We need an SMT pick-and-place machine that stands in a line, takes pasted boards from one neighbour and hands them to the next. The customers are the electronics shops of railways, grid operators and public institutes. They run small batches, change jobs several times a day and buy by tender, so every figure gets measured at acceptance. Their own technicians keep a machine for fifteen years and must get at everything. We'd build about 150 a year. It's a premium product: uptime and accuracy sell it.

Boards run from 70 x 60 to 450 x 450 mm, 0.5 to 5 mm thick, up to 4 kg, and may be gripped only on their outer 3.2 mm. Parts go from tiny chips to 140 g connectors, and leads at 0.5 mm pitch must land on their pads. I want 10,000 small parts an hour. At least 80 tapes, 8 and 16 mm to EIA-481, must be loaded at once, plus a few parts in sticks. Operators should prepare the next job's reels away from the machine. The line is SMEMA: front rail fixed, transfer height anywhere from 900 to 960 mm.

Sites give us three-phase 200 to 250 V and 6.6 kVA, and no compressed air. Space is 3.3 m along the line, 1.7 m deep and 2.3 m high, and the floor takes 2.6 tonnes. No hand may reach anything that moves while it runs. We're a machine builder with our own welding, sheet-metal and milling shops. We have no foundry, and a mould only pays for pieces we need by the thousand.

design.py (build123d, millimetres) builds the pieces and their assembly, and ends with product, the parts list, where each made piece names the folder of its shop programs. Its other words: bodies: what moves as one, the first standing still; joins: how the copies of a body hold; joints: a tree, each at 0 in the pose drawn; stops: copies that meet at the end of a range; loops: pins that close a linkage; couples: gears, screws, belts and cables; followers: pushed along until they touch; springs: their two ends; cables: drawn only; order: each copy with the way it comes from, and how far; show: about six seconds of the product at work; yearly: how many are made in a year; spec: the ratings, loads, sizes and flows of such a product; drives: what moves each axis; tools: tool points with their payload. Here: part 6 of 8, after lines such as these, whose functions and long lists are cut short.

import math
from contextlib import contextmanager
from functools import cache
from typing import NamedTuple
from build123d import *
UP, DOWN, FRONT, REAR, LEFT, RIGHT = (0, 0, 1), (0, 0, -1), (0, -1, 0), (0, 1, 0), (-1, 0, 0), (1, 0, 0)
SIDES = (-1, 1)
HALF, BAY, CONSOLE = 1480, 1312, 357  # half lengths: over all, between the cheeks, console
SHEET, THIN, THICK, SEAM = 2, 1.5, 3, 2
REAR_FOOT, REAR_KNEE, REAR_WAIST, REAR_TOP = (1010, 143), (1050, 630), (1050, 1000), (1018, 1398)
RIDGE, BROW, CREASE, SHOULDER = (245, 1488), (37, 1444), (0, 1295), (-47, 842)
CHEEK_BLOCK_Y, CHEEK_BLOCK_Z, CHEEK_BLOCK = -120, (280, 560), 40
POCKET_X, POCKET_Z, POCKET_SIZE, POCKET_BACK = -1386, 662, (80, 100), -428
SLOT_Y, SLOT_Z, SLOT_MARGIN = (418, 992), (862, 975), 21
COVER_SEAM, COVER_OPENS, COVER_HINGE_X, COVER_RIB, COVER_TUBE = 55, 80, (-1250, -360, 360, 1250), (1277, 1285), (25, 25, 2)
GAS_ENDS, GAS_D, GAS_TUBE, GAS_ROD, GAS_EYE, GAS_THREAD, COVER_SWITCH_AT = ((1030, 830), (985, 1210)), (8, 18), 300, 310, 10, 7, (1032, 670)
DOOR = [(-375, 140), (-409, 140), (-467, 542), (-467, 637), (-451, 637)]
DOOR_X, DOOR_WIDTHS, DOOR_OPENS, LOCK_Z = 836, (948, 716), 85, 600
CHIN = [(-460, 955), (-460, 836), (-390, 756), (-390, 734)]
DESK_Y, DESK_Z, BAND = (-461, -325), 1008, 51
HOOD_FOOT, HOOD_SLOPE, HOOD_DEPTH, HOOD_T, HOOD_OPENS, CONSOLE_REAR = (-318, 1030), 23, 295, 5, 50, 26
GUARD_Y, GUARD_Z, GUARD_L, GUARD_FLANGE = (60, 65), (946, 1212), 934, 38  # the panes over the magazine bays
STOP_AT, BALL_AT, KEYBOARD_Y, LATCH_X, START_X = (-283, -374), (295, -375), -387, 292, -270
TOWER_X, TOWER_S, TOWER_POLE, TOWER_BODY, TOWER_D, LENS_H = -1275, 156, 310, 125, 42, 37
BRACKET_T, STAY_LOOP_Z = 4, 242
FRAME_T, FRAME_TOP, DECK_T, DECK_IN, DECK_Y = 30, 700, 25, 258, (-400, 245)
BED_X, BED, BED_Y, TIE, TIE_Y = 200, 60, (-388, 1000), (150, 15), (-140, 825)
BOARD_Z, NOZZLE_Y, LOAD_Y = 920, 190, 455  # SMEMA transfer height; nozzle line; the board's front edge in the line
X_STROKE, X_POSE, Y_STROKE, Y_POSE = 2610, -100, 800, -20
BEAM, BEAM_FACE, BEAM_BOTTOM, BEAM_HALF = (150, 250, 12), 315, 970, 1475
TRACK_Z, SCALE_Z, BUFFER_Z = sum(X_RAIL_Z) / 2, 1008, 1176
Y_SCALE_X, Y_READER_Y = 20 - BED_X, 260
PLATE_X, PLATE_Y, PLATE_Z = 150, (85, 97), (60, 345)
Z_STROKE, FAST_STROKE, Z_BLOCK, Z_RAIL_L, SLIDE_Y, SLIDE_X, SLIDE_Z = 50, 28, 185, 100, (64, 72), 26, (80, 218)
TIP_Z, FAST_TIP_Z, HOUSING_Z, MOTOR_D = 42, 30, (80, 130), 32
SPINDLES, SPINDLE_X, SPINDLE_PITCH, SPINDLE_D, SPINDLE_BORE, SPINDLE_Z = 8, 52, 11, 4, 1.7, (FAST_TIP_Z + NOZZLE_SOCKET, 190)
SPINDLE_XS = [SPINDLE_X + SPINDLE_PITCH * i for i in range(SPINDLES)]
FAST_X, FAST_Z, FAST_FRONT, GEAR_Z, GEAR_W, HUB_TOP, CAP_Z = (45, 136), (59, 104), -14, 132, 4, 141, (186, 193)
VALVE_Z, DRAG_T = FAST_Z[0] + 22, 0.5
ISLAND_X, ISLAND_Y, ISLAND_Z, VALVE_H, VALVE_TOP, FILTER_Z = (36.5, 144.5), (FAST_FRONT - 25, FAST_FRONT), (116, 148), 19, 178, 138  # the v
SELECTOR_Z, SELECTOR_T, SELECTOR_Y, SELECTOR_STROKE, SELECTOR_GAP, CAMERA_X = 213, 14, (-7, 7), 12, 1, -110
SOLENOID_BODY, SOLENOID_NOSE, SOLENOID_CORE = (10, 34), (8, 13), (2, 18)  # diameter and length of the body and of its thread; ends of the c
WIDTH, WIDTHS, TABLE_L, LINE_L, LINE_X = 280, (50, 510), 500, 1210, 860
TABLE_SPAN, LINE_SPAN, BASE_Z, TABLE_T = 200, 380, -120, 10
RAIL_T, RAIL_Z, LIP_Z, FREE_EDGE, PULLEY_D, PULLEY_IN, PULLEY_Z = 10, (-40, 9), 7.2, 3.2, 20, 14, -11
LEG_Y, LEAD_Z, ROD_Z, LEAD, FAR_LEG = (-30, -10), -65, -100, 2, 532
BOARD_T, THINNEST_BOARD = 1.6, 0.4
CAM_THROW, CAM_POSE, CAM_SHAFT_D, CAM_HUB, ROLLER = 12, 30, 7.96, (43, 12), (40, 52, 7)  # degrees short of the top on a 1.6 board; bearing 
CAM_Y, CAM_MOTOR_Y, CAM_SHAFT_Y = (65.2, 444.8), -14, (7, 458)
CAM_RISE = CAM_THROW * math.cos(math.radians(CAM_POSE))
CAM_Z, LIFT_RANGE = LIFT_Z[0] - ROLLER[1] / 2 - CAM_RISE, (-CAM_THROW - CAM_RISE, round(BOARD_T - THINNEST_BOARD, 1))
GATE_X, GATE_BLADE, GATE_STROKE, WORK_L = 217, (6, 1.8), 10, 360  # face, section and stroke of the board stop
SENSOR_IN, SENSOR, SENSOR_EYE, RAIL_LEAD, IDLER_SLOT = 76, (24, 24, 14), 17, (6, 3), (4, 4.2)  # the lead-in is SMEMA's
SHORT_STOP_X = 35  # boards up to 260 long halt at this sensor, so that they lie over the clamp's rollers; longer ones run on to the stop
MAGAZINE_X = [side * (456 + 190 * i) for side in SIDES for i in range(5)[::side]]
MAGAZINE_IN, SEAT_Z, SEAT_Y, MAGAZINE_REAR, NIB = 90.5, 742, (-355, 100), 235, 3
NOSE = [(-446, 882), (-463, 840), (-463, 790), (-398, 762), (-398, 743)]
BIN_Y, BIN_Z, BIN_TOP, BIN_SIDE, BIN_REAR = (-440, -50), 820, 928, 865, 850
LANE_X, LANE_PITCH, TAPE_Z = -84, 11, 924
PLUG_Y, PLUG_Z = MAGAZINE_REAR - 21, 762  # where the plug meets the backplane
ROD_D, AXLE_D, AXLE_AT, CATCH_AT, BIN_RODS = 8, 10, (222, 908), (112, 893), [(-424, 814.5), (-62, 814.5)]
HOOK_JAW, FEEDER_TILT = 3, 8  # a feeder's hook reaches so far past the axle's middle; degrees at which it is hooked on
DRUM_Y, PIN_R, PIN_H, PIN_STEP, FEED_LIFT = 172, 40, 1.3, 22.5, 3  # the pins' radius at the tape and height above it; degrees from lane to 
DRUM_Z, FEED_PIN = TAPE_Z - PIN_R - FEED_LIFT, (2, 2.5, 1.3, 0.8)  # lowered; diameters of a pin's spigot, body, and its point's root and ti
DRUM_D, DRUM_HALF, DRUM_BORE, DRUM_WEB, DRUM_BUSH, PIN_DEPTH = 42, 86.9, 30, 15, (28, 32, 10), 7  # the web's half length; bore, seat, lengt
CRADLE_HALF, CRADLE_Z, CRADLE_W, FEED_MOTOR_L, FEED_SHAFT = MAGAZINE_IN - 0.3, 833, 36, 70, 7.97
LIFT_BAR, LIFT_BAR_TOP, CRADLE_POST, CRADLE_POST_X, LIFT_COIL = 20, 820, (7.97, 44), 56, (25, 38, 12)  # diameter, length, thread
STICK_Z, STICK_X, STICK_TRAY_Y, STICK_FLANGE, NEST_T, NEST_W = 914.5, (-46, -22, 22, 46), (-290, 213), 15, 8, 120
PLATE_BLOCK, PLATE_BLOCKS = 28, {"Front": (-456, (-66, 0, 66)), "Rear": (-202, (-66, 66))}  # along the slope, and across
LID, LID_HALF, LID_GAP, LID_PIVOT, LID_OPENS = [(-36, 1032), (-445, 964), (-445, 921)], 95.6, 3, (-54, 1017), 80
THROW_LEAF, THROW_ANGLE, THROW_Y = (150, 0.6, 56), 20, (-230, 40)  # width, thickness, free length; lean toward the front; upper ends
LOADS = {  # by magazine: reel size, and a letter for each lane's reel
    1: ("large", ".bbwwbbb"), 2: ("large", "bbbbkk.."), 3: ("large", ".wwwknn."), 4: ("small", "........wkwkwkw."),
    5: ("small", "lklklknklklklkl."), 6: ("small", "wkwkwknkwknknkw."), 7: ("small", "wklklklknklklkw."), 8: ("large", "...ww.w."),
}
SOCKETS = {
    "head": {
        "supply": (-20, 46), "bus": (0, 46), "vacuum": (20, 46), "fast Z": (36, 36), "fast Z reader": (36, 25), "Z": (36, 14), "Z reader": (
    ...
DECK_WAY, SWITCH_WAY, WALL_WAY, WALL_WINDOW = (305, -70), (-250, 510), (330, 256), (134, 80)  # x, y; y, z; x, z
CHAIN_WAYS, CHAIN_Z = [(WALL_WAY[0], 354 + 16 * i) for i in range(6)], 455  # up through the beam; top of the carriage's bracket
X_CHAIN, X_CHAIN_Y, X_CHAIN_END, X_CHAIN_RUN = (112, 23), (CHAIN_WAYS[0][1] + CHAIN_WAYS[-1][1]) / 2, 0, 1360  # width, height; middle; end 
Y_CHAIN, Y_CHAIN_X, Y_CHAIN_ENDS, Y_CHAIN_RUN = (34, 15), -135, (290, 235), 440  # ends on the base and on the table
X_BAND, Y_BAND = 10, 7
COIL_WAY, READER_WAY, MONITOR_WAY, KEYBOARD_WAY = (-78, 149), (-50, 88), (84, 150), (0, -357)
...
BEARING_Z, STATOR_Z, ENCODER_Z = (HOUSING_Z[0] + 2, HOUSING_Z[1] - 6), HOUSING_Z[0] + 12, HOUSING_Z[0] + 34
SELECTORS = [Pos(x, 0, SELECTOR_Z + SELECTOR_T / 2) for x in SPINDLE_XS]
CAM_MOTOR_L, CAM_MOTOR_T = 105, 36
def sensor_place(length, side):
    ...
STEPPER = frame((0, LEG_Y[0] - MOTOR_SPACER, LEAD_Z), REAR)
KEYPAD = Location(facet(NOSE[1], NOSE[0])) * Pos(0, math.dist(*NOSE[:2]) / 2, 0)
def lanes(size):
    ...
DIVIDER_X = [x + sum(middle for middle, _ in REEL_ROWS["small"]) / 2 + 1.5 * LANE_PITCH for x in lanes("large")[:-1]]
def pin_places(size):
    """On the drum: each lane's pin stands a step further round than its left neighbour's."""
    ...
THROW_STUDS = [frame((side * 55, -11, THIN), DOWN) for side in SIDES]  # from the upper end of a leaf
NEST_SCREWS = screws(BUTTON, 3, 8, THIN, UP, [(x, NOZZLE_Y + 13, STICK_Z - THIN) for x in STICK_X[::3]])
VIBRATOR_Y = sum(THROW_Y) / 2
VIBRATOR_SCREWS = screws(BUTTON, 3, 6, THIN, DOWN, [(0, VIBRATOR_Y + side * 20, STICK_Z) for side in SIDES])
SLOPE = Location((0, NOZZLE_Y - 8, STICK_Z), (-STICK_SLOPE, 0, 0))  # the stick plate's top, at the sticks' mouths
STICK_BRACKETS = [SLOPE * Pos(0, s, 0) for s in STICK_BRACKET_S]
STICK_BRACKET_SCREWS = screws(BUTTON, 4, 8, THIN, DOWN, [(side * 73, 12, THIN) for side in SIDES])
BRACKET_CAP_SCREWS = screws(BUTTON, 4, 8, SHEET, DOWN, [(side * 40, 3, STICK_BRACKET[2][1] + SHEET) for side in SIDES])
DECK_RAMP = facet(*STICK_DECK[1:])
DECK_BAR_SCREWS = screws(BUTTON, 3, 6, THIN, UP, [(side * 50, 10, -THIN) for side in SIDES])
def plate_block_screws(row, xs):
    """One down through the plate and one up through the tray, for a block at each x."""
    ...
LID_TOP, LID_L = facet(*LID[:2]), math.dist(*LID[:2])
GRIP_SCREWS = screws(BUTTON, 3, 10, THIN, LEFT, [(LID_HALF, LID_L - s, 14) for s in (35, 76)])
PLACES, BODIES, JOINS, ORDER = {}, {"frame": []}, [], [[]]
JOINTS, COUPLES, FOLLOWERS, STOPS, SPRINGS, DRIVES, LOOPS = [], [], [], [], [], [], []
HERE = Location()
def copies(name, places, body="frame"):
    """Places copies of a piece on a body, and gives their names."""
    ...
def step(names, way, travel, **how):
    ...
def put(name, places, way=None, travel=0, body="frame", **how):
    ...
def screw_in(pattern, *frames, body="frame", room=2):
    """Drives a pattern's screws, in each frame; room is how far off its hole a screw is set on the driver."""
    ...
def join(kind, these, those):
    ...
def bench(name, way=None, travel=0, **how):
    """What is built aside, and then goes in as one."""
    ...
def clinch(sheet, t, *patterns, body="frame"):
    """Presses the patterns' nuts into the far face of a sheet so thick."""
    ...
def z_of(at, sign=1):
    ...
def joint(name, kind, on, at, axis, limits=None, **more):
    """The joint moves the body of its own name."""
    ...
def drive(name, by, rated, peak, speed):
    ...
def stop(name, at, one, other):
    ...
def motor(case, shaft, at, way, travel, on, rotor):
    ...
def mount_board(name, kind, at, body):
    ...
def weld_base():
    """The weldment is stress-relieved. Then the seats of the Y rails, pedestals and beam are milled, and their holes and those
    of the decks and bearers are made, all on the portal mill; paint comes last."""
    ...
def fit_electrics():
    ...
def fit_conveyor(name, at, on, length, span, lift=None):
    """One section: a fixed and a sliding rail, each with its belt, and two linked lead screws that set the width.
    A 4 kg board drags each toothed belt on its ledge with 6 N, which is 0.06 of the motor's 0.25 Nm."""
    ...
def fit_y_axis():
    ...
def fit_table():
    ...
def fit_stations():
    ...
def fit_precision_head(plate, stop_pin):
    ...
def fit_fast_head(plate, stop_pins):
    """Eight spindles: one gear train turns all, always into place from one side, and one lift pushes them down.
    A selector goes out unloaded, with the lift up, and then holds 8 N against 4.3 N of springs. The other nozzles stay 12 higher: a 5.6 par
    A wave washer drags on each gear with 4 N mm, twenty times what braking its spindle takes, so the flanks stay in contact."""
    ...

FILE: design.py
def fit_x_axis():
    """The carriage is run onto the rails from the left end, where the last two magnet plates are still off."""
    with bench("beam", path=[[0, 0, 5], [3000, 0, 0]]):
        beam = put("Beam", HERE)
        face = put("Left face plate", HERE, FRONT, 20) + put("Right face plate", HERE, FRONT, 20)
        join("weld", face + put("Beam foot", CAPS, DOWN, 20), beam)
    join("press", put("Beam dowel", [cap * DOWEL_AT * Pos(0, 0, -1) for cap in CAPS], DOWN, 45), ["Support cap-1", "Support cap-2"])
    screw_in(BEAM_BOLTS, *CAPS)
    for z, way, out in ((BEAM_BOTTOM, UP, DOWN), (BEAM_TOP, DOWN, UP)):
        join("press", put("Beam grommet", [frame((*p, z), way) for p in CHAIN_WAYS], out, 15), beam)
    put("X rail", X_RAILS, RIGHT, 3000)
    screw_in(X_RAIL_SCREWS, *X_RAILS, room=12)
    put("Rail strip", RAIL_STRIPS, FRONT, 30)
    screw_in(RAIL_STRIP_SCREWS, *RAIL_STRIPS)
    track = [put("Magnet plate", at, FRONT, 30)[0] for at in TRACKS[2:]]
    screw_in(TRACK_SCREWS, *TRACKS[2:])
    join("glue", put("X scale", HERE, FRONT, 20), face)
    put("Tape guide", GUIDES, FRONT, 130)
    screw_in(GUIDE_SCREWS, *GUIDES)
    with bench("carriage", LEFT, 1550):
        plate = put("Carriage plate", CARRIAGE, body="X")
        coil = put("X coil", CARRIAGE, REAR, 10, "X")
        put("X reader", CARRIAGE, REAR, 10, "X")
        for pattern in (COIL_SCREWS, X_READER_SCREWS):
            screw_in(pattern, CARRIAGE, body="X")
        dowel = put("Striker pin", CARRIAGE * frame((0, PLATE_Y[0] + 2, BUFFER_Z - BOARD_Z), REAR), REAR, 15, "X")
        pins = put("Stop pin", [CARRIAGE * frame((x, PLATE_Y[1] - 3, z), FRONT) for x, z in stop_pins()], FRONT, 15, "X")
        join("press", dowel + pins, plate)
        striker = put("Striker", CARRIAGE, REAR, 25, "X")
        screw_in(STRIKER_SCREWS, CARRIAGE, body="X")
        put("X block", [CARRIAGE * at for at in X_BLOCKS], REAR, 10, "X")
        screw_in(X_BLOCK_SCREWS, CARRIAGE, body="X")
    for at in TRACKS[:2]:
        put("Magnet plate", at, FRONT, 30)
    screw_in(TRACK_SCREWS, *TRACKS[:2])
    put("Buffer block", BUFFER_BLOCKS, FRONT, 30)
    screw_in(BUFFER_SCREWS, *BUFFER_BLOCKS)
    buffers = screw_in(X_BUFFER, *BUFFER_BLOCKS)
    for at in X_BUFFER.at(*BUFFER_BLOCKS).places:
        put("Buffer nut", at, z_of(at), 85)
    limits = [side * X_STROKE / 2 - X_POSE for side in SIDES]
    joint("X", "slide", "frame", CARRIAGE * X_BLOCKS[0], RIGHT, limits)
    for end, buffer in zip(limits, buffers):
        stop("X", end, striker[0], buffer)
    drive("X", [track[0], coil[0]], 240, 720, 2500)
    fit_precision_head(plate, pins[0])
    fit_fast_head(plate, pins[1:])
    for name, pattern, way in (("Camera bracket", BRACKET_SCREWS, FRONT), ("Fiducial camera", CAMERA_SCREWS, FRONT), ("Single valve", SINGLE_VALVE_SCREWS, FRONT)):
        put(name, CARRIAGE, way, 60, "X")
        screw_in(pattern, CARRIAGE, body="X")
    with bench("chain bracket", FRONT, 60):
        clinch(put("Chain bracket", CARRIAGE, body="X"), THICK, X_CHAIN_SCREWS.at(CARRIAGE * X_CHAIN_TOP), body="X")
    screw_in(CHAIN_SCREWS, CARRIAGE, body="X")
    for at, body in ((X_CHAIN_FOOT, "frame"), (CARRIAGE * X_CHAIN_TOP, "X")):
        put("X chain end", at, UP, 30, body)
        screw_in(X_CHAIN_SCREWS, at, body=body)
    mount_board("Head board", "head", CARRIAGE * HEAD_BOARD, "X")


def fit_cheeks():
    for side, name, way in ((-1, "Left", LEFT), (1, "Right", RIGHT)):
        flip = mirrored if side < 0 else lambda pattern: pattern
        with bench(f"{name} side", way, 200):
            put(f"{name} side panel", HERE)
            bezel = put("Slot bezel", HERE if side > 0 else Pos(0, sum(SLOT_Y), 0) * HALF_TURN, LEFT if side > 0 else RIGHT, 20)
            clinch(bezel, THICK, flip(BEZEL_SCREWS))
            screw_in(flip(BEZEL_SCREWS))
        screw_in(PANEL_SCREWS, ENDS[side > 0])
        with bench(f"{name} cheek", way, 200):
            shell = put(f"{name} cheek", HERE)
            blocks = [Pos(side * (BAY + FRAME_T), CHEEK_BLOCK_Y, z) * Rot(0, 0, 90 - 90 * side) for z in CHEEK_BLOCK_Z]
            join("glue", put("Cheek block", blocks, LEFT if side > 0 else RIGHT, 40), shell)
            if side < 0:
                join("glue", put("Switch pocket", HERE, FRONT, 50), shell)
                switch = put("Main switch", HERE, REAR, 30)
                screw_in(SWITCH_SCREWS)
                join("press", put("Switch handle", frame((POCKET_X, POCKET_BACK - 2.5, POCKET_Z), FRONT), FRONT, 50), switch)
        screw_in(flip(CHEEK_SCREWS.at(ENDS[1])))


def fit_doors():
    sill = put("Sill", HERE, FRONT, 60)
    screw_in(SILL_SCREWS, *BANKS)
    for pattern in (STAY_SCREWS, BOND_SCREWS):
        put("Wire eye", [at * Pos(0, 0, -pattern.grip) for at in pattern.places], z_of(pattern.places[0]), 12)
        screw_in(pattern, room=50)
    for i, (x, width) in enumerate(DOORS):
        name, lock = f"door {i + 1}", f"lock {i + 1}"
        hinges, keyhole = [Pos(x, 0, 0) * at for at in door_hinges(width)], frame((x, DOOR[2][0], LOCK_Z), REAR)
        with bench(name, DOWN, 30):
            panel = put("Middle door" if x == 0 else "Outer door", Pos(x, 0, 0), body=name)
            clinch(panel, SHEET, LEAF_SCREWS.at(*hinges), body=name)
            for _, at in door_eyes(x, width):
                join("press", put("Clinch stud", at * Pos(0, 0, -SHEET), z_of(at, -1), 12, name), panel)
                put("Wire eye", at, z_of(at), 12, name)
                put("Stud nut", at * Pos(0, 0, 1), z_of(at), 12, name)
            case, barrel = step(copies("Lock body", keyhole, name) + copies("Lock barrel", keyhole, lock), FRONT, 30)
            put("Lock nut", keyhole * Pos(0, 0, SHEET), REAR, 25, name)
            tongue = put("Lock tongue", keyhole, REAR, 10, lock)
            screw_in(TONGUE_SCREWS, keyhole, body=lock)
            for at in hinges:
                base, leaf = step(copies("Door hinge base", at) + copies("Door hinge leaf", at, name), DOWN, 15)
            screw_in(LEAF_SCREWS, *hinges, body=name)
        screw_in(HINGE_SCREWS, *hinges)
        joint(lock, "hinge", name, keyhole, REAR, (0, 90), holds_by=[barrel, case])
        # Three hinges of 5 Nm take 22 J of the door's 23 J of fall; open, it hangs on its two stay wires.
        joint(name, "hinge", "frame", hinges[0], RIGHT, (0, DOOR_OPENS), after={lock: 90}, holds_by=tongue + sill)
        stop(lock, 90, barrel, case)
        stop(name, DOOR_OPENS, leaf, base)


def fit_console():
    for name, side, flip in (("Left console side", -1, mirrored), ("Right console side", 1, lambda pattern: pattern)):
        with bench(name, path=[[0, 0, 6], [-side * (GUARD_FLANGE + 2), 0, 0], [0, -560, 0]]):
            clinch(put(name, HERE), SHEET, *map(flip, (CHIN_SCREWS, DESK_SCREWS, HEADER_SCREWS, *pane_screws(0))))
    both = lambda pattern: screw_in(pattern) + screw_in(mirrored(pattern))
    both(CONSOLE_SCREWS)
    put("Hood switch", HERE, LEFT, 20)
    screw_in(INTERLOCK_SCREWS)
    front = put("Console front", HERE, FRONT, 130)
    both(CHIN_SCREWS)
    screw_in(LIP_SCREWS, *[Pos(side * BED_X, 0, 0) for side in SIDES])
    chin = Location(facet(CHIN[2], CHIN[1]))
    # The latches snap into the sheet
    join("glue", put("Console latch", [chin * Pos(side * LATCH_X, 40, 0) * Rot(0, 0, 90 + 90 * side) for side in SIDES], z_of(chin), 10), front)
    with bench("desk", FRONT, 150):
        desk = put("Desk", HERE)
        button, start, ball = Pos(*STOP_AT, DESK_Z), frame((START_X, DESK_Y[0], BAND_Z), FRONT), Pos(*BALL_AT, DESK_Z)
        put("Start button", start, FRONT, 25)
        put("Button nut", start * Pos(0, 0, -SHEET - 3), REAR, 25)
        put("Stop disc", button, UP, 10)
        step(copies("Stop body", button) + copies("Stop head", button), UP, 50)
        put("Stop nut", button * Pos(0, 0, -SHEET - 5), DOWN, 45)
        join("glue", put("USB socket", Pos(0, DESK_Y[0], BAND_Z), REAR, 10), desk)  # it is held by its own clips
        step(copies("Trackball housing", ball) + copies("Trackball", ball), DOWN, 30)
        screw_in(BALL_SCREWS, ball)
        join("glue", put("Keyboard", Pos(0, KEYBOARD_Y, DESK_Z), UP, 10), desk)
    both(DESK_SCREWS)
    hinges = [HOOD * at for at in HOOD_HINGES]
    with bench("hood header", path=[list(HOOD.z_axis.direction * 19), list(HOOD.y_axis.direction * -120)]):
        header = put("Hood header", HERE)
        join("weld", put("Header tube", HOOD, z_of(HOOD, -1), 40), header)
        clinch(header, SHEET, HINGE_SCREWS.at(*hinges))
    both(HEADER_SCREWS)
    with bench("hood", z_of(HOOD), 30):
        put("Hood", HOOD, body="hood")
        put("Hood handle", HOOD, z_of(HOOD), 15, "hood")
        put("Hood button", [HOOD * Pos(side * KNOB_X, KNOB_Y, HOOD_T) for side in SIDES], z_of(HOOD), 15, "hood")
        put("Switch actuator", HOOD * ACTUATOR_SCREW.places[0] * Pos(0, 0, -ACTUATOR_T), z_of(HOOD, -1), 10, "hood")
        for pattern in (HANDLE_SCREWS, KNOB_SCREWS, ACTUATOR_SCREW):
            screw_in(pattern, HOOD, body="hood")
        for at in hinges:
            base, leaf = step(copies("Hood hinge base", at) + copies("Hood hinge leaf", at, "hood"), z_of(HOOD), 15)
        screw_in(HOOD_BOLTS, HOOD, body="hood")
        put("Hood nut", [HOOD * at * frame((0, 0, -HOOD_BOLTS.grip), DOWN) for at in HOOD_BOLTS.places], z_of(HOOD, -1), 12, "hood")
    screw_in(HINGE_SCREWS, *hinges)
    # Three hinges of 5 Nm hold 4.7 Nm of hood.
    joint("hood", "hinge", "frame", hinges[0], LEFT, (0, HOOD_OPENS), holds_by=[leaf, base])
    stop("hood", HOOD_OPENS, leaf, base)


def fit_guards():
    for name, at, post, way in zip(("left", "right"), GUARDS, GUARD_POSTS, (RIGHT, LEFT)):
        with bench(f"{name} guard post", way, 20):
            clinch(put("Guard post", post), SHEET, *[p.at(post) for p in pane_screws(1)])
        screw_in(GUARD_POST_SCREWS, post)
        with bench(f"{name} guard", FRONT, 150):
            clinch(put("Guard header", at), SHEET, GUARD_HEADER_SCREWS.at(at))
            put("Guard pane", at, REAR, 10)
            screw_in(GUARD_HEADER_SCREWS, at)
            put("Guard rail", at, FRONT, 10)
            screw_in(GUARD_RAIL_SCREWS, at)
        for pattern in PANE_SCREWS:
            screw_in(pattern, at)


def glaze(sheet, plane, s, body="frame"):
    studs, inward = [at * stud for at in panes(plane, s) for stud in WINDOW_STUDS], Location(plane)
    join("press", put("Clinch stud", studs, z_of(inward, -1), 12, body), sheet)
    put("Window", panes(plane, s), z_of(inward), 12, body)
    put("Flange nut", [at * Pos(0, 0, SHEET + THICK) for at in studs], z_of(inward), 8, body)


def fit_rear_cover():
    """The way to the conveyors. Shut, its weight keeps it so; open, the gas springs hold it with 80 Nm against 63."""
    name, (low, high) = "rear cover", GAS_ENDS

    def pivot(way, spot, body, *further):
        places = screws("Pivot screw", 6, GAS_THREAD, 0, (way, 0, 0), [spot]).places
        put("Pivot spacer", places, body=body, path=[[0, -30, 0], *further])
        put("Pivot screw", places, body=body, path=[[-way * (GAS_THREAD + 20), 0, 0], *further])

    for side, title in zip(SIDES, ("left gas spring", "right gas spring")):
        foot, head = Vector(side * GAS_X, *low), Vector(side * GAS_X, *high)
        unit = step(copies("Gas spring rod", frame(foot, head - foot), f"{title} rod") + copies("Gas spring tube", frame(head, foot - head), title), REAR, 60)
        pivot(side, (side * BAY, *low), "frame")
        joint(f"{title} rod", "hinge", "frame", Pos(foot), RIGHT)
        joint(title, "slide", f"{title} rod", Pos((foot + head) / 2), (head - foot).normalized(), (-5, GAS_TUBE + GAS_ROD - 25 - math.dist(low, high)))
        LOOPS.append({"between": [title, name], "at": list(head), "axis": list(RIGHT)})
    with bench(name, (0, 1, 0.3), 100):
        cover = put("Rear cover", HERE, body=name)
        ribs = put("Cover rib", [Pos(-sum(COVER_RIB), 0, 0), HERE], (0, -1, -0.2), 80, name)
        tubes = put("Cover tube", [Location(facet(*edge)) * Pos(0, 30, 0) for edge in ((REAR_KNEE, REAR_WAIST), (REAR_WAIST, REAR_TOP))], FRONT, 80, name)
        join("weld", ribs + tubes, cover)
        join("weld", ribs * 2, tubes)
        clinch(cover, SHEET, LEAF_SCREWS.at(*COVER_HINGES), body=name)
        glaze(cover, *WINDOWS[1], name)
        join("glue", put("Rear pull", HERE, REAR, 20, name), cover)  # it snaps into the sheet
        put("Switch actuator", COVER_MAGNET_SCREW.places[0] * Pos(0, 0, -ACTUATOR_T), RIGHT, 10, name)
        screw_in(COVER_MAGNET_SCREW, body=name)
        for at in COVER_HINGES:
            base, leaf = step(copies("Cover hinge base", at) + copies("Cover hinge leaf", at, name), z_of(at), 15)
        screw_in(LEAF_SCREWS, *COVER_HINGES, body=name)
    screw_in(COVER_HINGE_SCREWS)
    for side in SIDES:
        pivot(-side, (side * COVER_RIB[1], *high), name, [0, sum(SLOT_Y) / 2 - high[0], 0], [0, 0, SLOT_Z[1] - 20 - high[1]])
    joint(name, "hinge", "frame", COVER_HINGES[0], RIGHT, (0, COVER_OPENS), holds_by=unit)
    stop(name, 0, cover[0], "Right side panel-1")
    stop(name, COVER_OPENS, leaf, base)


def fit_covers():
    for name in ("Left upper cover", "Right upper cover", "Middle cover"):
        put(name, HERE, (0, -0.3, 1), 320)
    screw_in(RIDGE_SCREWS)
    screw_in(BROW_SCREWS, *ENDS)
    with bench("Rear roof", UP, 60):
        roof = put("Rear roof", HERE)
        clinch(roof, SHEET, TOWER_SCREWS)
        glaze(roof, *WINDOWS[0])
    fit_rear_cover()
    put("Rear skirt", HERE, REAR, 140)
    for pattern in (ROOF_FRONT_SCREWS, ROOF_REAR_SCREWS):
        screw_in(pattern)
    for pattern in (EAVE_SCREWS, SKIRT_SCREWS):
        screw_in(pattern, *ENDS)
    lenses = [copies(f"{colour} lens", Pos(TOWER_AT) * Pos(0, 0, TOWER_POLE + TOWER_BODY + i * LENS_H))[0] for i, colour in enumerate(("White", "Green", "Amber", "Red"))]
    step(copies("Tower pole", HERE) + lenses, UP, 20)
    screw_in(TOWER_SCREWS)
    with bench("monitor", (0, -0.3, 1), 200):
        step(copies("Monitor", MONITOR) + copies("Screen", MONITOR), None, 0)
        put("Monitor bracket", HERE, REAR, 20)
        screw_in(VESA_SCREWS, MONITOR)
    screw_in(STRUT_SCREWS)


def fit_feed(at, name, size):
    """One drum feeds all lanes. Lowered, it turns the chosen lane's pin to the top; the solenoid lifts that pin into a sprocket hole, the drum turns
    2.9 degrees for each 2 mm of pitch, and drops again. The neighbours' pins stay 1 under their tapes, and each feeder's spring holds its tape meanwhile.
    The stepper sets where a stroke ends, and so trims each lane's pick point. It pulls with 7.5 N; 4 mm take 0.1 s."""
    lift, drum = f"{name} lift", at * DRUM
    posts = lambda z: [at * frame((side * CRADLE_POST_X, DRUM_Y, z), DOWN) for side in SIDES]
    with bench(f"{name} unit", RIGHT, 190):
        bar = put("Lift bar", at)
        join("press", put("Cradle bush", posts(LIFT_BAR_TOP), UP, 25), bar)
        coil, plunger = motor("Lift coil", "Lift plunger", at * LIFT_COIL_AT, DOWN, 40, "frame", lift)
        put("Cradle post", posts(CRADLE_Z), UP, 35, lift)
        put("Drum cradle", at, UP, 10, lift)
        screw_in(CRADLE_SCREWS, at, body=lift)
        with bench(f"{name} drum", UP, 70):
            barrel = put("Pin drum", drum, body=name)
            for side in SIDES:
                join("press", put("Drum bush", drum * frame((0, 0, side * DRUM_HALF), (0, 0, -side)), (side, 0, 0), 15, name), barrel)
            for place in pin_places(size):
                join("press", put("Feed pin", drum * place, z_of(drum * place), 10, name), barrel)
            unit = motor("Feed motor", "Feed motor shaft", at * FEED_MOTOR, LEFT, 100, lift, name)
            screw_in(DRUM_SCREW, drum, body=name, room=8)
            put("Drum stub", at * DRUM_STUB, RIGHT, 15, lift)
        for pattern in (FEED_MOTOR_SCREWS, mirrored(FEED_MOTOR_SCREWS)):
            screw_in(pattern, at, body=lift)
    joint(lift, "slide", "frame", at * LIFT_COIL_AT, UP, (0, FEED_LIFT))
    for end in (0, FEED_LIFT):
        stop(lift, end, plunger, coil)
    drive(lift, [coil, plunger], 15, 30, 150)
    joint(name, "hinge", lift, drum, RIGHT)
    drive(name, unit, 0.3, 0.4, 1200)


def fit_stick_tray(at, name, bracket):
    with bench(name, RIGHT, 190):
        tray = put("Stick tray", at)
        for piece, pattern, way in (("Vibrator", VIBRATOR_SCREWS, DOWN), ("Stick nest", NEST_SCREWS, UP)):
            put(piece, at, way, 10)
            screw_in(pattern, at)
        for i, (leaf, bar) in enumerate(zip(THROW_LEAVES, THROW_BARS)):
            top = at * Pos(leaf.position)
            join("press", put("Clinch stud", [top * stud for stud in THROW_STUDS], UP, 12), tray)
            with bench(f"{name} leaf {i + 1}", DOWN, 20):
                put("Spring bar", at * bar)
                put("Throw leaf", top, FRONT, 10)
                screw_in(THROW_SCREWS, at * bar)
            put("Stud nut", [top * stud * Pos(0, 0, THIN + THROW_LEAF[1]) for stud in THROW_STUDS], DOWN, 12)
        for row, (_, xs) in PLATE_BLOCKS.items():
            put(f"{row} plate block", [at * Pos(x, 0, 0) for x in xs], UP, 10)
            screw_in(plate_block_screws(row, xs)[1], at)
        with bench(f"{name} plate", UP, 10):
            plate = put("Stick plate", at * SLOPE)
            clinch(plate, SHEET, STICK_BRACKET_SCREWS.at(*[at * place for place in STICK_BRACKETS]))
        for row, (_, xs) in PLATE_BLOCKS.items():
            screw_in(plate_block_screws(row, xs)[0], at)
        join("rests", put("Stick", [at * SLOPE * Pos(x, 0, 0) for x in STICK_X], UP, 12), plate)
        with bench(f"{name} bracket", z_of(SLOPE), 10):
            clinch(put("Stick bracket", at * bracket), THIN, BRACKET_CAP_SCREWS.at(at * bracket))
        screw_in(STICK_BRACKET_SCREWS, at * bracket)
        put("Bracket cap", at * bracket, UP, 10)
        screw_in(BRACKET_CAP_SCREWS, at * bracket)


def fit_stick_deck(at):
    sides = COLLAR_SCREWS.at(at), mirrored(COLLAR_SCREWS).at(at)
    with bench("stick deck", path=[[0, 0, 3], [0, -80, 0], [0, 0, 40]]):
        clinch(put("Stick deck", at), THIN, *sides)
        put("Deck bar", at * Location(DECK_RAMP), tuple(DECK_RAMP.z_dir), 10)
        screw_in(DECK_BAR_SCREWS, at * Location(DECK_RAMP))
    for pattern in sides:
        screw_in(pattern)


def fit_stick_lid(at):
    name, top, fixed = "stick lid", at * Location(LID_TOP), []
    for piece, pattern, more, travel in (("Lid collar", COLLAR_SCREWS, [], 100), ("Lid frame", LID_FRAME_SCREWS, [LID_PIVOT_SCREWS], 180)):
        with bench(piece, UP, travel):
            fixed += put(piece, at)
            clinch(fixed[-1:], THIN, *[p.at(at) for p in (pattern, mirrored(pattern), *more)])
        screw_in(pattern, at)
        screw_in(mirrored(pattern), at)
    with bench(name, UP, 140):
        lid = put("Stick lid", at, body=name)
        join("glue", put("Lid window", top * Pos(0, 0, THIN), z_of(top), 10, name), lid)
        put("Lid grip", top, z_of(top), 50, name)
        for pattern in (GRIP_SCREWS, mirrored(GRIP_SCREWS)):
            screw_in(pattern, top, body=name)
    screw_in(LID_PIVOT_SCREWS, at)
    joint(name, "hinge", "frame", at * LID_PIVOT_SCREWS.places[0], LEFT, (0, LID_OPENS), holds_by="hand")
    for end, piece in zip((0, LID_OPENS), fixed):
        stop(name, end, lid[0], piece)

def load_magazine(at, size, reels, rods):
    """Feeders, bin and reels."""
    loaded = [(at * Pos(x, 0, 0), letter) for x, letter in zip(lanes(size), reels) if letter != "."]
    kind = "Narrow" if size == "small" else "Wide"
    unhooked = [round(v, 2) for v in Vector(FRONT).rotate(Axis.X, -FEEDER_TILT) * (HOOK_JAW + AXLE_D / 2)]
    for spot, _ in loaded:
        body = copies(f"{kind} feeder", spot)
        swung = {"at": [spot.position.X, *AXLE_AT], "axis": list(LEFT), "angle": FEEDER_TILT}
        with bench(f"{body[0]} unit", path=[unhooked, [0, 0, 45]], turn=swung):
            step(body, None, 0)
            for name in ("tape spring", "plough"):
                join("stake", body, put(f"{kind} {name}", spot, RIGHT, 20))
        join("snap", body, rods[1:2])
    tray = put(f"{size.title()} reel bin", at, UP, 130)
    join("rests", tray, rods[2:4])
    fit_label(at * frame((0, BIN_Y[0], 910), FRONT), tray)
    join("rests", put("Bin divider", [at * Pos(x, 0, 0) for x in DIVIDER_X], path=[[0, 0, 3], [0, 4, 0], [0, 0, 120]]), tray)
    colours = {"w": "White", "l": "Looped", "b": "Blue", "k": "Black", "n": "Navy"}
    if size == "small":
        join("rests", step([copies(f"{colours[letter]} small reel", spot)[0] for spot, letter in loaded], UP, 100), tray)
    else:
        for spot, letter in loaded:
            join("rests", step(copies(f"{colours[letter]} large reel", spot) + copies("Embossed tape", spot), UP, 100)[:1], tray)


def fit_label(at, on):
    join("glue", step(copies("Label", at) + copies("Label display", at), z_of(at), 10)[:1], on)


def fit_magazine(number, seats):
    at, lidded = Pos(MAGAZINE_X[number], 0, 0), number == len(MAGAZINE_X) - 1
    kind = "lidded" if lidded else "magazine"
    lifted = {"at": [MAGAZINE_X[number], PLUG_Y, PLUG_Z + 8], "axis": list(LEFT), "angle": round(math.degrees((NIB + 0.4) / (PLUG_Y - SEAT_Y[0] - 20)), 2)}
    with bench(f"magazine {number + 1}", path=[[0, -10, 0], [0, 0, 1], [0, -710, 0]], turn=lifted):
        left = put(f"Left {kind} side", at)
        rods = put("Feeder axle", at * Pos(0, *AXLE_AT), RIGHT, 10) + put("Magazine rod", [at * Pos(0, *p) for p in ROD_AT[1:]], RIGHT, 10)
        put("Magazine bar", at, RIGHT, 10)
        screw_in(SIDE_SCREWS, at)
        put("Magazine plug", at, RIGHT, 10)
        screw_in(PLUG_SCREWS, at)
        mount_board("Magazine board", "node", at * MAGAZINE_BOARD, "frame")
        if number in LOADS:
            fit_feed(at, f"feed {number + 1}", LOADS[number][0])
            bar_screws = LIFT_BAR_SCREWS
        else:
            fit_stick_tray(at, f"stick tray {number + 1}", STICK_BRACKETS[lidded])
            bar_screws = SPRING_BAR_SCREWS.at(*THROW_BARS)
        screw_in(bar_screws, at)
        right = put(f"Right {kind} side", at, RIGHT, 10)
        for pattern in (SIDE_SCREWS, bar_screws):
            screw_in(mirrored(pattern), at)
        if number == 0:
            fit_stick_deck(at)
        front = put("Slotted magazine front" if number == 2 else "Magazine front", at, FRONT, 80)
        screw_in(NOSE_SCREWS, at)
        join("glue", step(copies("Keypad", at * KEYPAD) + copies("Release key", at * KEYPAD), z_of(KEYPAD), 10)[:1], front)
        if number in LOADS:
            load_magazine(at, *LOADS[number], rods)
        elif lidded:
            fit_stick_lid(at)
    for side in (left, right):
        join("rests", side, seats)


weld_base()
fit_electrics()
fit_y_axis()
fit_table()
for line, board, title in zip(LINES, LINE_BOARDS, ("infeed", "outfeed")):
    mount_board("Conveyor board", "node", board, "frame")
    fit_conveyor(title, line, "frame", LINE_L, LINE_SPAN)
fit_stations()
fit_x_axis()
fit_cheeks()
fit_doors()
fit_console()
fit_guards()
fit_covers()
for number in range(len(MAGAZINE_X)):
    fit_magazine(number, [f"Magazine seat-{2 * (number // 5) + k}" for k in (1, 2)])


# ---------------------------------------------------------------- product

STEEL, PANEL, GALVANISED, STAINLESS, BRASS = "mild steel S235", "steel DC01", "galvanised steel DX51D", "stainless steel 303", "brass C360"
PLATE, PROFILE, BENDING = "aluminium 6061-T6", "aluminium 6063-T6", "aluminium 5052-H32"
HARD_STAINLESS, SPRING_STRIP, BRONZE = "stainless steel 420", "stainless spring steel 301", "phosphor bronze"
WHITE, SNOW, GREY, FRAME_GREY, BLACK = "#dfe0dd paint", "#eeeeec paint", "#959ca6 paint", "#2f3237 paint", "#17181a paint"
ALUMINIUM, ANODISED = "aluminium", "black anodised aluminium"

# Units that are bought in more than one part
FOOT, SWITCH = "levelling foot 150, M45x3, 30 kN", "main load switch, 3 poles, 250 V 32 A"
DOOR_HINGE, HOOD_HINGE = "torque hinge 60 x 60, 5 Nm, with stop at 85 degrees", "one-way torque hinge 60 x 60, 5 Nm, with stop at 50 degrees"
COVER_HINGE, GAS_SPRING = "hinge 60 x 60 with stop at 80 degrees", "gas spring 8/18 with eyes, 585 long, stroke 250, 200 N"
LOCK, TRACKBALL, STOP = "quarter-turn cam lock 19 with detent", "USB panel trackball 44 with three buttons", "emergency stop button 22 mm, 2 NC, 24 V"
DISPLAY, TOWER = "touch monitor 18 inch, 24 V 25 W, VESA 100", "signal tower 42, four lamps, 24 V 6 W, on a pole"
X_GUIDE, Y_GUIDE = "profile rail and carriage 15, standard, 2950 long, 11.4 kN", "profile rail and carriage 20, standard, 1240 long, 17.8 kN"
Z_GUIDE = "profile rail and carriage miniature 12, long, 100 long, 3.72 kN"
X_MOTOR, Z_MOTOR = "iron-core linear motor 230 V, 240 N at 6 A, 720 N peak", "ironless linear motor 24 V, 10 ohm, 20 N at 0.8 A, 60 N peak"
SPINDLE_MOTOR, ENCODER = "frameless motor 32 x 20, 24 V, 0.06 Nm at 0.7 A, 0.2 Nm peak", "ring encoder 32, 17 bits, 5 V"
BEARING_688, BEARING_6002, BEARING_7002 = "ball bearing 688, 8 x 16 x 5", "ball bearing 6002-2RS, 15 x 32 x 9", "paired angular contact bearing 7002 DB, 15 x 32 x 18"
SOLENOID, FAST_SERVO = "tubular push solenoid 10 x 47 with M8 nose and return spring, stroke 12, 24 V 2 W, holds 8 N", "DC servo gear motor 16, 8:1, with encoder, 24 V 12 W, 0.15 Nm"
Y_SERVO, BALL_SCREW = "AC servo motor 60 with encoder, 230 V 400 W, 1.27 Nm, 3.8 Nm peak", "ball screw and nut 20 x 20, thread 890 long, 11.1 kN"
GEAR_MOTOR, WIDTH_MOTOR = "DC gear motor 25, 24 V 10 W, 280 rpm, 0.25 Nm", "stepper motor NEMA 17, 24 V 1.2 A, 0.4 Nm"
LEAD_SCREW, FEED_STEPPER = "lead screw Tr10x2 with flange nut, ends machined", "geared stepper motor 28, 5:1, with index sensor and ground case, 24 V 0.5 A, 0.3 Nm"
CLAMP_MOTOR, BEARING_6808 = "self-locking worm gear motor with output angle sensor, 24 V, 80 rpm, 2 Nm", "ball bearing 6808-2Z, 40 x 52 x 7"
GATE = "solenoid board stop with return spring, stroke 10, 24 V 5 W"
LIFT_SOLENOID = "tubular push solenoid 25 x 38 with M12 nose and return spring, stroke 3, 24 V 10 W, 15 N"
ISLAND = "valve island, 8 vacuum valves 3/2 with filters and sensors, 24 V 1 W each"
KEYS, LABEL = "membrane keypad 178 x 42, self-adhesive", "electronic shelf label 74 x 33 with its own cell"


def made(folder, material, finish, **more):
    return {"folder": folder, "material": material, "finish": finish, **more}


def bought(name, finish, grams, **more):
    return {"bought": name, "finish": finish, "grams": grams, **more}


def nut_thread(d, pitch, height):
    return [thread(False, d, pitch, (0, 0, 0), (0, 0, height))]


# Electrics
#   200-250 V, 3 phases, 20 A: gland - terminal block (earth to its stud) - main switch - breaker D20 - filter - transformer 6.6 kVA - branch breakers.
#     The transformer's inrush is 152 A at most; the breaker holds to 200 A.
#   Every 230 V cable has an earth core; each door has an earth lead; each board has a fuse at its inlet.
#   230 V, C6, always on: logic supply and vacuum pump (1 A).
#   230 V, C16, behind the contactor: X drive (6 A, 18 A peak), Y drive (2.8 A, 9 A peak) and head supply.
#   24 V 10 A, logic supply: computer (4 A), safety relay, two fans, and by the computer's cables the monitor, tower, cameras, light,
#     the drives' logic, and the conveyor boards' logic and sensors, so that a stop loses no position.
#   24 V 20 A, head supply with fused outputs: head board (8 A peak), three conveyor boards (3 A each), two backplanes (3 A each). Each cable but the head board's carries CAN.
#   X drive: X coil and X reader, through the beam's energy chain. Y drive: Y motor with its encoder, in one hybrid cable, and the Y reader,
#     through the table's chain. Both readers have a home mark and limits.
#   Computer: the scanner on its frame grabber; the fiducial camera by a Gigabit Ethernet cable of its own, through the beam's chain.
#   Head board: three 3-phase bridges (Z, fast Z, theta) with their encoders, the first two with current shunts for the placing force;
#     an H-bridge with its encoder (fast theta); low-side outputs for eight selectors and nine valves; inputs for the nine vacuum sensors.
#   Conveyor board: H-bridges for the width stepper, two belt motors and the clamp motor; a low-side output for the board stop;
#     inputs for two board sensors, the width's home sensor and the clamp's angle sensor.
#   Magazine board: H-bridges for the feed stepper or the vibrator, a low-side output for the lift solenoid, inputs for the drum's index and the keypad.
#   Stop circuit: stop button, hood switch and rear cover switch, two channels each, and the start button go to the safety relay.
#     Its instant contacts make both drives brake (safe stop 1): X stands after 33 ms and 41 mm from 2.5 m/s, Y after 30 ms; a hand needs 320 ms.
#     Its delayed contacts drop safe torque off and the contactor 100 ms later. If the mains fail, the drives short their windings,
#     and a shock absorber takes what is left at the end. Springs lift the nozzles, and the clamp's worm holds the board.
#   Vacuum: pump - tank - energy chain - valve island - single valve - precision spindle.
CABLES = []
POWER, SERVO, SIGNAL, EARTH, HOSE = "black rubber", "#e0701a plastic", "#55585c plastic", "#8fb81e plastic", "#2b7fd0 plastic"


def course(start, end, moves, *stops):
    """Corners from start to end; each move changes the coordinates it names, to the next stop or, in their last move, to the end's."""
    corners, stops, moves = [Vector(start)], iter(stops), moves.split()
    for i, move in enumerate(moves):
        later = "".join(moves[i + 1:])
        corner = Vector([(next(stops) if axis in later else goal) if axis in move else now for axis, now, goal in zip("xyz", corners[-1], end)])
        if (corner - corners[-1]).length > 0.01:
            corners.append(corner)
    return corners


def cable(d, finish, *runs, at=HERE):
    """runs: (body, corners) or (body, corners, radius). The corners are rounded, and the cable hangs free from one run to the next."""
    through = []
    for body, corners, *radius in runs:
        p = [(at * Pos(corner)).position for corner in corners]
        for k, (a, b) in enumerate(zip(p, p[1:])):
            way, bends = (b - a).normalized(), (k > 0, k < len(p) - 2)
            r = min(*radius or [3.5 * d], (b - a).length / max(sum(bends), 1))
            for spot in (a + way * r * bends[0], b - way * r * bends[1]):
                if not through or math.dist(spot, through[-1][1]) > 0.5:
                    through.append([body, [round(v, 2) for v in spot], [round(v, 4) for v in way]])
    CABLES.append({"d": d, "finish": finish, "through": through})


def wire(d, finish, *way, body="frame", at=HERE):
    cable(d, finish, (body, course(*way)), at=at)


def terminal(name, offset, row=1):
    x, _, height, depth = RACK_UNITS[name]
    return (x + offset, RACK_Y - depth, RACK_Z + row * (height / 2 - 14))


def socket(board, name, at):
    return (at * Pos(*SOCKETS[board][name], BOARD_T)).position


def wire_cabinet():
    base, switch = FLOOR_Z + THICK, POCKET_BACK + 65
    winding = lambda x, y: (TRANSFORMER_X + x, FLOOR_UNIT_Y + y, base + 250)
    wire(14, POWER, INLET.position + (0, 70, 0), terminal("Terminal block", -40, -1), "y z y", -170)
    wire(4, EARTH, terminal("Terminal block", -54), EARTH_SCREW.places[0].position + (0, -1.75, 24), "y z xy z", -105, 550)
    wire(12, POWER, terminal("Terminal block", -30), (POCKET_X - 14, switch, POCKET_Z + 14), "y x z y", SWITCH_WAY[0] + 12)
    wire(12, POWER, (POCKET_X + 4, switch, POCKET_Z - 14), terminal("Circuit breaker", -18), "y z x y", SWITCH_WAY[0] - 12)
    wire(12, POWER, terminal("Circuit breaker", 18), terminal("Mains filter", -35), "y xz y", -160)
    wire(12, POWER, terminal("Mains filter", 35), winding(135, 20), "y z")
    wire(10, POWER, winding(110, -25), terminal("Branch breaker", -18), "z x y")
    wire(7, POWER, terminal("Branch breaker", 18), terminal("Logic supply", 10), "y z x z y", -245, 600)
    wire(7, POWER, terminal("Logic supply", 28), (PUMP_X - 48, FLOOR_UNIT_Y, base + 155), "y x z")
    links = [
        (10, POWER, ("Branch breaker", 10, -1), ("Contactor", -12, -1), -175), (10, POWER, ("Contactor", 12), ("X drive", -22), -330), (8, POWER, ("X drive", 24), ("Y drive", -14), -275), (7, POWER, ("Y drive", 16), ("Head supply", -22), -230),
        (6, POWER, ("Logic supply", -28), ("Computer", 150), -300), (5, POWER, ("Logic supply", -28, -1), ("Safety relay", 10, -1), -345),
        (5, SIGNAL, ("Safety relay", -10, -1), ("Contactor", 12, -1), -175), (5, SIGNAL, ("Safety relay", -3, -1), ("X drive", -24, -1), -315), (5, SIGNAL, ("X drive", 12, -1), ("Y drive", -16, -1), -235),
        (5, SIGNAL, ("Computer", 135), ("X drive", -6), -255), (5, SIGNAL, ("X drive", 9), ("Y drive", 2), -245), (5, SIGNAL, ("Computer", 150, -1), ("Head supply", -30, -1), -360),
    ]
    for d, finish, one, other, y in links:
        wire(d, finish, terminal(*one), terminal(*other), "y xz y", y)
    for fan, offset in zip(FANS, (0, 20)):
        wire(3, POWER, terminal("Logic supply", offset, -1), fan.position + (0, -60, 14), "y z x y", -300 - offset)
    wire(8, HOSE, (PUMP_X + 48, FLOOR_UNIT_Y, base + 155), (TANK_X - 20, FLOOR_UNIT_Y, base + 250), "z x")


def wire_console():
    """What goes up through the decks."""

    def rise(d, start, side, place, end, moves, *stops):
        x, y = side * DECK_WAY[0] + 13 * math.cos(place), DECK_WAY[1] + 13 * math.sin(place)
        wire(d, SIGNAL, start, end, "y z xy " + moves, start[1] - 30, 630 + 8 * place, x, y, *stops)

    behind, top = DESK_Y[0] + 20, MONITOR * Pos(MONITOR_WAY[0], 0, 70)
    cutout = facet(RIDGE, BROW).from_local_coords((*MONITOR_WAY, 0))
    rise(5, terminal("Safety relay", -12), -1, 4, (*STOP_AT, DESK_Z - 42), "z xy z", 925)
    rise(4, terminal("Safety relay", 0), -1, 5, (START_X, behind - 5, BAND_Z - 6), "z xy z", 945)
    rise(4, terminal("Computer", -150), -1, 3, (sum(USB_X) / 2, behind, BAND_Z), "z xy")
    rise(5, terminal("Computer", -135), -1, 2, TOWER_AT, "z y z x y z", 1080, 85, 1412)
    rise(8, terminal("Computer", -120), -1, 1, top.position, "z y z x z y", 1060, cutout.Y, 1400)
    rise(5, terminal("Safety relay", 12), 1, 0, (HOOD * Pos(CONSOLE - 2 * SHEET - 8, KNOB_Y + 18, -19)).position, "z xy yz", 1050, -190)
    rise(4, terminal("Computer", 60), 1, 4, (*KEYBOARD_WAY, DESK_Z), "z y x z", 975)
    rise(4, terminal("Computer", 75), 1, 5, (*BALL_AT, DESK_Z - 22), "z xy z", 955)
    rise(7, terminal("Computer", 90), 1, 2, (STATIONS[1] * Pos(0, -28, -105)).position, "z xy")
    rise(4, terminal("Computer", 105), 1, 1, socket("light", "bus", STATIONS[1] * LIGHT_BOARD) + (0, 0, 2.9), "z xy y", 60)


def to_the_rear(start, x, z, end, moves, *stops):
    """From a lower terminal through a window in the cabinet's wall."""
    return course(start, end, "y z x " + moves, -235 - (300 - z) / 2, z, x, *stops)


def chain_loop(ends, run, z, way, height, spot):
    """A run along an energy chain, from the fixed end round the bend, which lies that way; spot places a point (along, z)."""
    radius, turn = (z[1] - z[0] - height) / 2, (sum(ends) + way * run) / 2
    low, high, apex = z[0] + height / 2, z[1] - height / 2, turn + way * radius
    return ("frame", [Vector(spot(*p)) for p in ((ends[0], low), (apex, low), (apex, high), (turn - way, high))], radius)


def lay_chains():
    """Energy chains, 1.6 and 0.56 m; the second needs 71 of the 87 under the table."""
    for side in SIDES:
        y, x = X_CHAIN_Y + side * (X_CHAIN[0] - X_BAND) / 2, Y_CHAIN_X + side * (Y_CHAIN[0] - Y_BAND) / 2
        for body, d, ends, run, z, way, height, spot in (
            ("X", X_BAND, X_CHAIN_X, X_CHAIN_RUN, X_CHAIN_ZS, -1, X_CHAIN[1], lambda along, level: (along, y, level)),
            ("Y", Y_BAND, Y_CHAIN_Y, Y_CHAIN_RUN, Y_CHAIN_ZS, 1, Y_CHAIN[1], lambda along, level: (x, along, level)),
        ):
            cable(d, "black plastic", chain_loop(ends, run, z, way, height, spot), (body, [spot(ends[1] + way * s, z[1] - height / 2) for s in (20, 0)]))


def wire_doors():
    for i, (x, width) in enumerate(DOORS):
        *stays, earth = [[(at * Pos(0, 24, 2.75)).position for at in pair] for pair in door_eyes(x, width)]
        for start, end in stays:
            hang = course(start, (end.X, -408, STAY_LOOP_Z + 14), "y z xy z", -398, STAY_LOOP_Z)
            cable(2, "bright steel", ("frame", hang), (f"door {i + 1}", [end + (0, 4.3, -30), end]))
        start, end = earth
        cable(4, EARTH, ("frame", course(start, (start.X + 25, -390, 280), "z xy z", 230)), (f"door {i + 1}", [end + (0, -4.3, 30), end]))


def slack_loop(d, finish, fixed, body, moving, stroke):
    """A lead that rises from the carriage and arches over onto a head; the arch rolls down its rising leg as the head sinks."""
    foot, end = fixed[-1], Vector(moving[0])
    radius, spring = math.hypot(end.X - foot.X, end.Y - foot.Y) / 2, foot.Z + stroke + 2
    arch = [(foot.X, foot.Y, spring), (foot.X, foot.Y, spring + radius), (end.X, end.Y, spring + radius)]
    cable(d, finish, ("X", fixed), (body, arch + moving, radius), at=CARRIAGE)


def wire_carriage():
    at = lambda *p: (CARRIAGE * Pos(*p)).position
    board = lambda name: socket("head", name, HEAD_BOARD)
    chained = [
        (7, POWER, terminal("Head supply", -14, -1), board("supply"), "y xz y", 20),
        (7, SIGNAL, terminal("Computer", 130, -1), board("bus"), "y xz y", 30),
        (9, SERVO, terminal("X drive", 0, -1), (COIL_WAY[0], PLATE_Y[1], COIL_WAY[1]), "y x z y", 5),
        (5, SIGNAL, terminal("X drive", 22, -1), (READER_WAY[0], PLATE_Y[1], READER_WAY[1]), "y x z y", -10),
        (8, HOSE, (TANK_X, FLOOR_UNIT_Y - 20, FLOOR_Z + 250), (sum(FAST_X) / 2, FAST_FRONT - 25, VALVE_Z - 6), "y xz z y", -70, 300),
        (6, SIGNAL, terminal("Computer", 110, -1), (CAMERA_X, 0, 185), "y xz z", 400),
    ]
    for i, ((d, finish, start, end, moves, *stops), (x, y)) in enumerate(zip(chained, CHAIN_WAYS)):
        fixed = to_the_rear(start, x, 284 - 11 * i, (0, y, BEAM_TOP + X_CHAIN[1] / 2), "y z x xz x", BEAM_TOP + 48, 250, 90)
        moving = course((X_CHAIN_END, y - NOZZLE_Y, CHAIN_Z + X_CHAIN[1] / 2), end, "x " + moves, 46 + 12 * i, *stops)
        loop = chain_loop(X_CHAIN_X, X_CHAIN_RUN, X_CHAIN_ZS, -1, X_CHAIN[1], lambda along, z: (along, y, z))
        cable(d, finish, ("frame", fixed), loop, ("X", [at(*p) for p in moving]))
    head = lambda d, finish, *way: wire(d, finish, *way, body="X", at=CARRIAGE)
    for name, unit, y, stroke in zip(("Z", "fast Z"), Z_UNITS, (50, 46), (Z_STROKE, FAST_STROKE)):
        coil, reader = (unit * Pos(*p) for p in ((-21, SLIDE_Y[1] + 4.5, Z_BLOCK + 26), (22, PLATE_Y[0] - 6, 165)))
        x, _, z = coil.position
        slack_loop(3, POWER, course(board(name), (x, y, z + 21), "y xz x z", x - 24, z + 10), name, [coil.position], stroke)
        head(3, SIGNAL, board(f"{name} reader"), reader.position, "y xz y z", y - 8, max(board(f"{name} reader").Z, unit.position.Z + SLIDE_Z[1] + 15))
    slack_loop(4, POWER, course(board("theta"), (-36, -26.5, 154), "y z x z", 140), "Z", [(0, -26.5, 165), *course((0, -42, 140), (0, -MOTOR_D / 2, ENCODER_Z - 1), "z y")], Z_STROKE)
    head(4, POWER, board("fast theta"), FAST_MOTOR.position + (0, 7.5, -42), "y x z x z y", 45, 32, 112)
    head(4, SIGNAL, board("valves"), (SPINDLE_X, FAST_FRONT - 13, VALVE_TOP), "y x z")
    head(4, SIGNAL, board("vacuum"), (SPINDLE_XS[1], FAST_FRONT - 13, VALVE_TOP), "y x z")
    head(3, SIGNAL, board("valve"), (-35, PLATE_Y[0] - 6, 242), "y z x y z", 58, 222)
    for i, x in enumerate(SPINDLE_XS):
        tail = (x, 2.5, SELECTORS[i].position.Z + SOLENOID_BODY[1])
        cable(1.5, POWER, ("X", course(board("selectors") + (2 * i - 7, 0, 0), (20, 38, 242 + 1.6 * i), "y xz")), ("fast Z", course((x, 16, tail[2] + 14), tail, "y z")), at=CARRIAGE)
    head(4, HOSE, (FAST_X[0], FAST_FRONT - 13, VALVE_Z - 2), (-35, PLATE_Y[0] - 12, 292), "x z xy y", 31, 35)
    slack_loop(4, HOSE, course((-35, PLATE_Y[0] - 12, 265), (-35, 0, 184), "y z y z", 30, 170), "Z", [(0, 0, HOUSING_Z[1] + 20)], Z_STROKE)


def wire_conveyor(name, at, on, board, length, span):
    def lead(plug, end, moves, *stops):
        start = socket("conveyor", plug, board)
        return course(start, end, "x z " + moves, start.X + 30 * board.z_axis.direction.X, CAM_Z - 10 if on == "Y" else -85, *stops)

    motor_x, gap, (eye, _, level) = length / 2 - PULLEY_IN, 28 - span, sensor_place(length, "rear").position - (0, 0, SENSOR[2] / 2)
    if on == "Y":
        to_sensor = (SHORT_STOP_X, 1 - RAIL_T, level), "y x y z x y", 118, span - 66, -25
    else:  # it crosses in front of the fixed leg, out of the sliding leg's way
        to_sensor = (eye, 1 - RAIL_T, level), "y x z y x y", 118, span - 54, -35
    for d, corners in (
        (5, lead("width", (21 - span, STEPPER.position.Y - 25, LEAD_Z), "xy y xz", 60 - span, 80)),
        (4, lead("front belt", (motor_x, -48, PULLEY_Z - 12), "y x y x y z", 100, span - 60, -35)),
        (3, lead("front sensor", *to_sensor)),
        (3, lead("home", (6 - span, FAR_LEG + 20, -16), "x y x z x", 70 - span, gap)),
    ):
        cable(d, POWER, (on, corners), at=at)
    tied = WIDTH - 45
    bight = tied - (WIDTH - WIDTHS[0]) / 2  # the sliding rail's leads lie in a loop, which rolls half as far as the rail goes
    for d, plug, x, moving in (
        (4, "rear belt", gap, course((gap, bight, -62), (9 - motor_x, WIDTH + 40, PULLEY_Z + 8), "y z x")),  # it passes over the width sensor
        (3, "rear sensor", gap + 6, course((-eye if on == "Y" else gap + 6, bight, level), (-eye, WIDTH - SENSOR[1], level), "y x y", tied)),
    ):
        cable(d, POWER, (on, lead(plug, (x, bight, -108), "y xz y", 330)), (f"{name} width", moving), at=at)
    if on == "Y":
        cable(5, POWER, (on, lead("clamp", (CAM_MOTOR_L, CAM_MOTOR_Y - CAM_MOTOR_T / 2, CAM_Z), "y x yz x", 94, 128)), at=at)
        cable(3, POWER, (on, lead("stop", (GATE_X + 24, 7, -56), "y x y x y z", 109, span - 52, -40)), at=at)


def wire_magazine(number):
    at, plug = Pos(MAGAZINE_X[number], 0, 0), lambda name: socket("magazine", name, MAGAZINE_BOARD)
    wire(4, POWER, plug("bus"), (-64, 190, 764), "x yz", at=at)
    wire(2, SIGNAL, (Location(facet(NOSE[0], NOSE[1])) * Pos(-60, 22, 0)).position, plug("keypad"), "yz z yz y z x", -449, 857, 800, -385, 767, at=at)
    if number not in LOADS:
        return wire(4, POWER, plug("motor"), (-20, VIBRATOR_Y, STICK_Z - 20), "x y z x", -60, at=at)
    wire(3, POWER, plug("lift"), (-LIFT_COIL[0] / 2, DRUM_Y, 790), "x z y x", -35, at=at)
    cheek, bend = THICK / 2 - CRADLE_HALF, DRUM_Y - 47
    for d, finish, name, s in ((2, POWER, "motor", -1), (1.5, SIGNAL, "index", 1)):
        up, lead = course(plug(name), (cheek, bend - s, 852), "x y z x z", -62 + 2 * s, 837 + s), [(cheek, DRUM_Y - y, DRUM_Z + s) for y in (28, 9)]
        cable(d, finish, ("frame", up), (f"feed {number + 1} lift", [lead[0], Vector(lead[1]) + (1, 0, 0)]), at=at)


def wire_base():
    """The Y motor and read head, the rear cover's switch, and the bus to the table, the two line conveyors and the two backplanes."""
    supply = lambda offset: terminal("Head supply", offset, -1)
    cable(10, SERVO, ("frame", to_the_rear(terminal("Y drive", 0, -1), WALL_WAY[0] - 45, 246, Y_MOTOR.position + (42, 80, 0), "y x z y x", 440, 135)))
    for side, d, finish, start, *onward in (
        (1, 5, POWER, supply(-2), socket("conveyor", "bus", TABLE_BOARD), "y z xy z", 165, -85),
        (-1, 4, SIGNAL, terminal("Y drive", 16, -1), (Y_SCALE_X, Y_READER_Y - 20, BASE_Z - 18), "y xz y", 205),
    ):
        x = Y_CHAIN_X + side * 4
        table = course((x, Y_CHAIN_ENDS[1], BASE_Z - TABLE_T - Y_CHAIN[1] / 2), *onward)
        fixed = to_the_rear(start, WALL_WAY[0] - 25, 266 + 6 * side, (x, Y_CHAIN_Y[0], Y_CHAIN_ZS[0] + Y_CHAIN[1] / 2), "y x z y x y", 330, -70 - 5 * side, 185 + 5 * side)
        loop = chain_loop(Y_CHAIN_Y, Y_CHAIN_RUN, Y_CHAIN_ZS, 1, Y_CHAIN[1], lambda along, z: (x, along, z))
        cable(d, finish, ("frame", fixed), loop, ("Y", [(TABLE * Pos(p)).position for p in table]))
    switch = (BAY - 9, COVER_SWITCH_AT[0] - 12, COVER_SWITCH_AT[1])
    cable(5, SIGNAL, ("frame", to_the_rear(terminal("Safety relay", 5, -1), WALL_WAY[0] + 15, 284, switch, "y z y x z y z y", 395, 668, 690, FRAME_TOP + 10, 960)))
    for side, board, offset in zip(SIDES, LINE_BOARDS, (8, 18)):
        end = socket("conveyor", "bus", board)
        cable(7, POWER, ("frame", to_the_rear(supply(offset), side * (WALL_WAY[0] + 25), 272, end, "y z y x z y x", 365, 680, 670, end.X + 45)))
        end = (side * 376, MAGAZINE_REAR + 1, 750)
        cable(7, POWER, ("frame", to_the_rear(supply(offset + 14), side * (WALL_WAY[0] + 13), 254 - 4 * side, end, "y z xy y", 335, 285)))


lay_chains()
wire_cabinet()
wire_doors()
wire_console()
wire_base()
wire_carriage()
wire_conveyor("table", TABLE, "Y", TABLE_BOARD, TABLE_L, TABLE_SPAN)
for line, board, title in zip(LINES, LINE_BOARDS, ("infeed", "outfeed")):
    wire_conveyor(title, line, "frame", line.inverse() * board, LINE_L, LINE_SPAN)
for number in range(len(MAGAZINE_X)):
    wire_magazine(number)


def over(x, nozzle=0):
    """The X at which a nozzle stands over x."""
    return x - nozzle - X_POSE


def pin_at(magazine, lane, mm):
    """The drum's angle that puts a lane's pin so far behind the top; both count from 1."""
    return {f"feed {magazine}": round(-PIN_STEP * (lane - 1) - math.degrees(math.asin(mm / PIN_R)), 2)}


TO_TAPE, TO_BOARD = TAPE_Z + 1 - BOARD_Z, LIP_Z + 1.5
PICK_X, FAST_PICK_X = MAGAZINE_X[2] + LANE_X + 7.5, MAGAZINE_X[6] + LANE_X + 3.5

ON_BELTS = math.ceil(CAM_POSE - math.degrees(math.acos((CAM_RISE + BOARD_T - LIP_Z) / CAM_THROW)))
SHOW = [
    {"move": {**pin_at(3, 1, -2), **pin_at(7, 1, -2)}, "seconds": 0.1},
    {"move": {"feed 3 lift": FEED_LIFT, "feed 7 lift": FEED_LIFT}, "seconds": 0.1},
    {"move": {"X": over(PICK_X), "Y": 100, **pin_at(3, 1, 2), **pin_at(7, 1, 2)}, "seconds": 0.7},
    {"move": {"Z": TO_TAPE - TIP_Z, "feed 3 lift": 0, "feed 7 lift": 0}, "seconds": 0.2},
    {"move": {"Z": 0, **pin_at(7, 2, -2)}, "seconds": 0.2},
    {"move": {"feed 7 lift": FEED_LIFT}, "seconds": 0.1},
    {"move": {"X": over(FAST_PICK_X, SPINDLE_X), "theta": 90, **pin_at(7, 2, 2)}, "seconds": 1},
    {"move": {"fast Z": TO_TAPE - FAST_TIP_Z, "feed 7 lift": 0}, "seconds": 0.2},
    {"move": {"fast Z": 0}, "seconds": 0.2},
    {"move": {"X": over(-84), "Y": 28, "fast theta": 50}, "seconds": 0.7},
    {"move": {"Z": TO_BOARD - TIP_Z}, "seconds": 0.2},
    {"move": {"Z": 0}, "seconds": 0.2},
    {"move": {"X": over(84, SPINDLE_X), "Y": 112, **{f"selector {i}": SELECTOR_STROKE for i in range(2, SPINDLES + 1, 2)}}, "seconds": 0.4},
    {"move": {"fast Z": TO_BOARD - FAST_TIP_Z}, "seconds": 0.2},
    {"move": {"fast Z": 0}, "seconds": 0.2},
    {"move": {"Y": LOAD_Y - Y_POSE, "X": 0}, "seconds": 0.8},
    {"move": {"clamp": ON_BELTS, "board stop": -GATE_STROKE}, "seconds": 0.4},
    {"move": {f"{name} {side} belt": 720 for name in ("infeed", "table", "outfeed") for side in ("front", "rear")}, "seconds": 0.6},
]

if __name__ == "__main__":
    assembly = Compound(children=[
        *[at * make_end_frame() for at in PLACES["End frame"]],  # End frame
        *[at * make_main_box() for at in PLACES["Main box"]],  # Main box
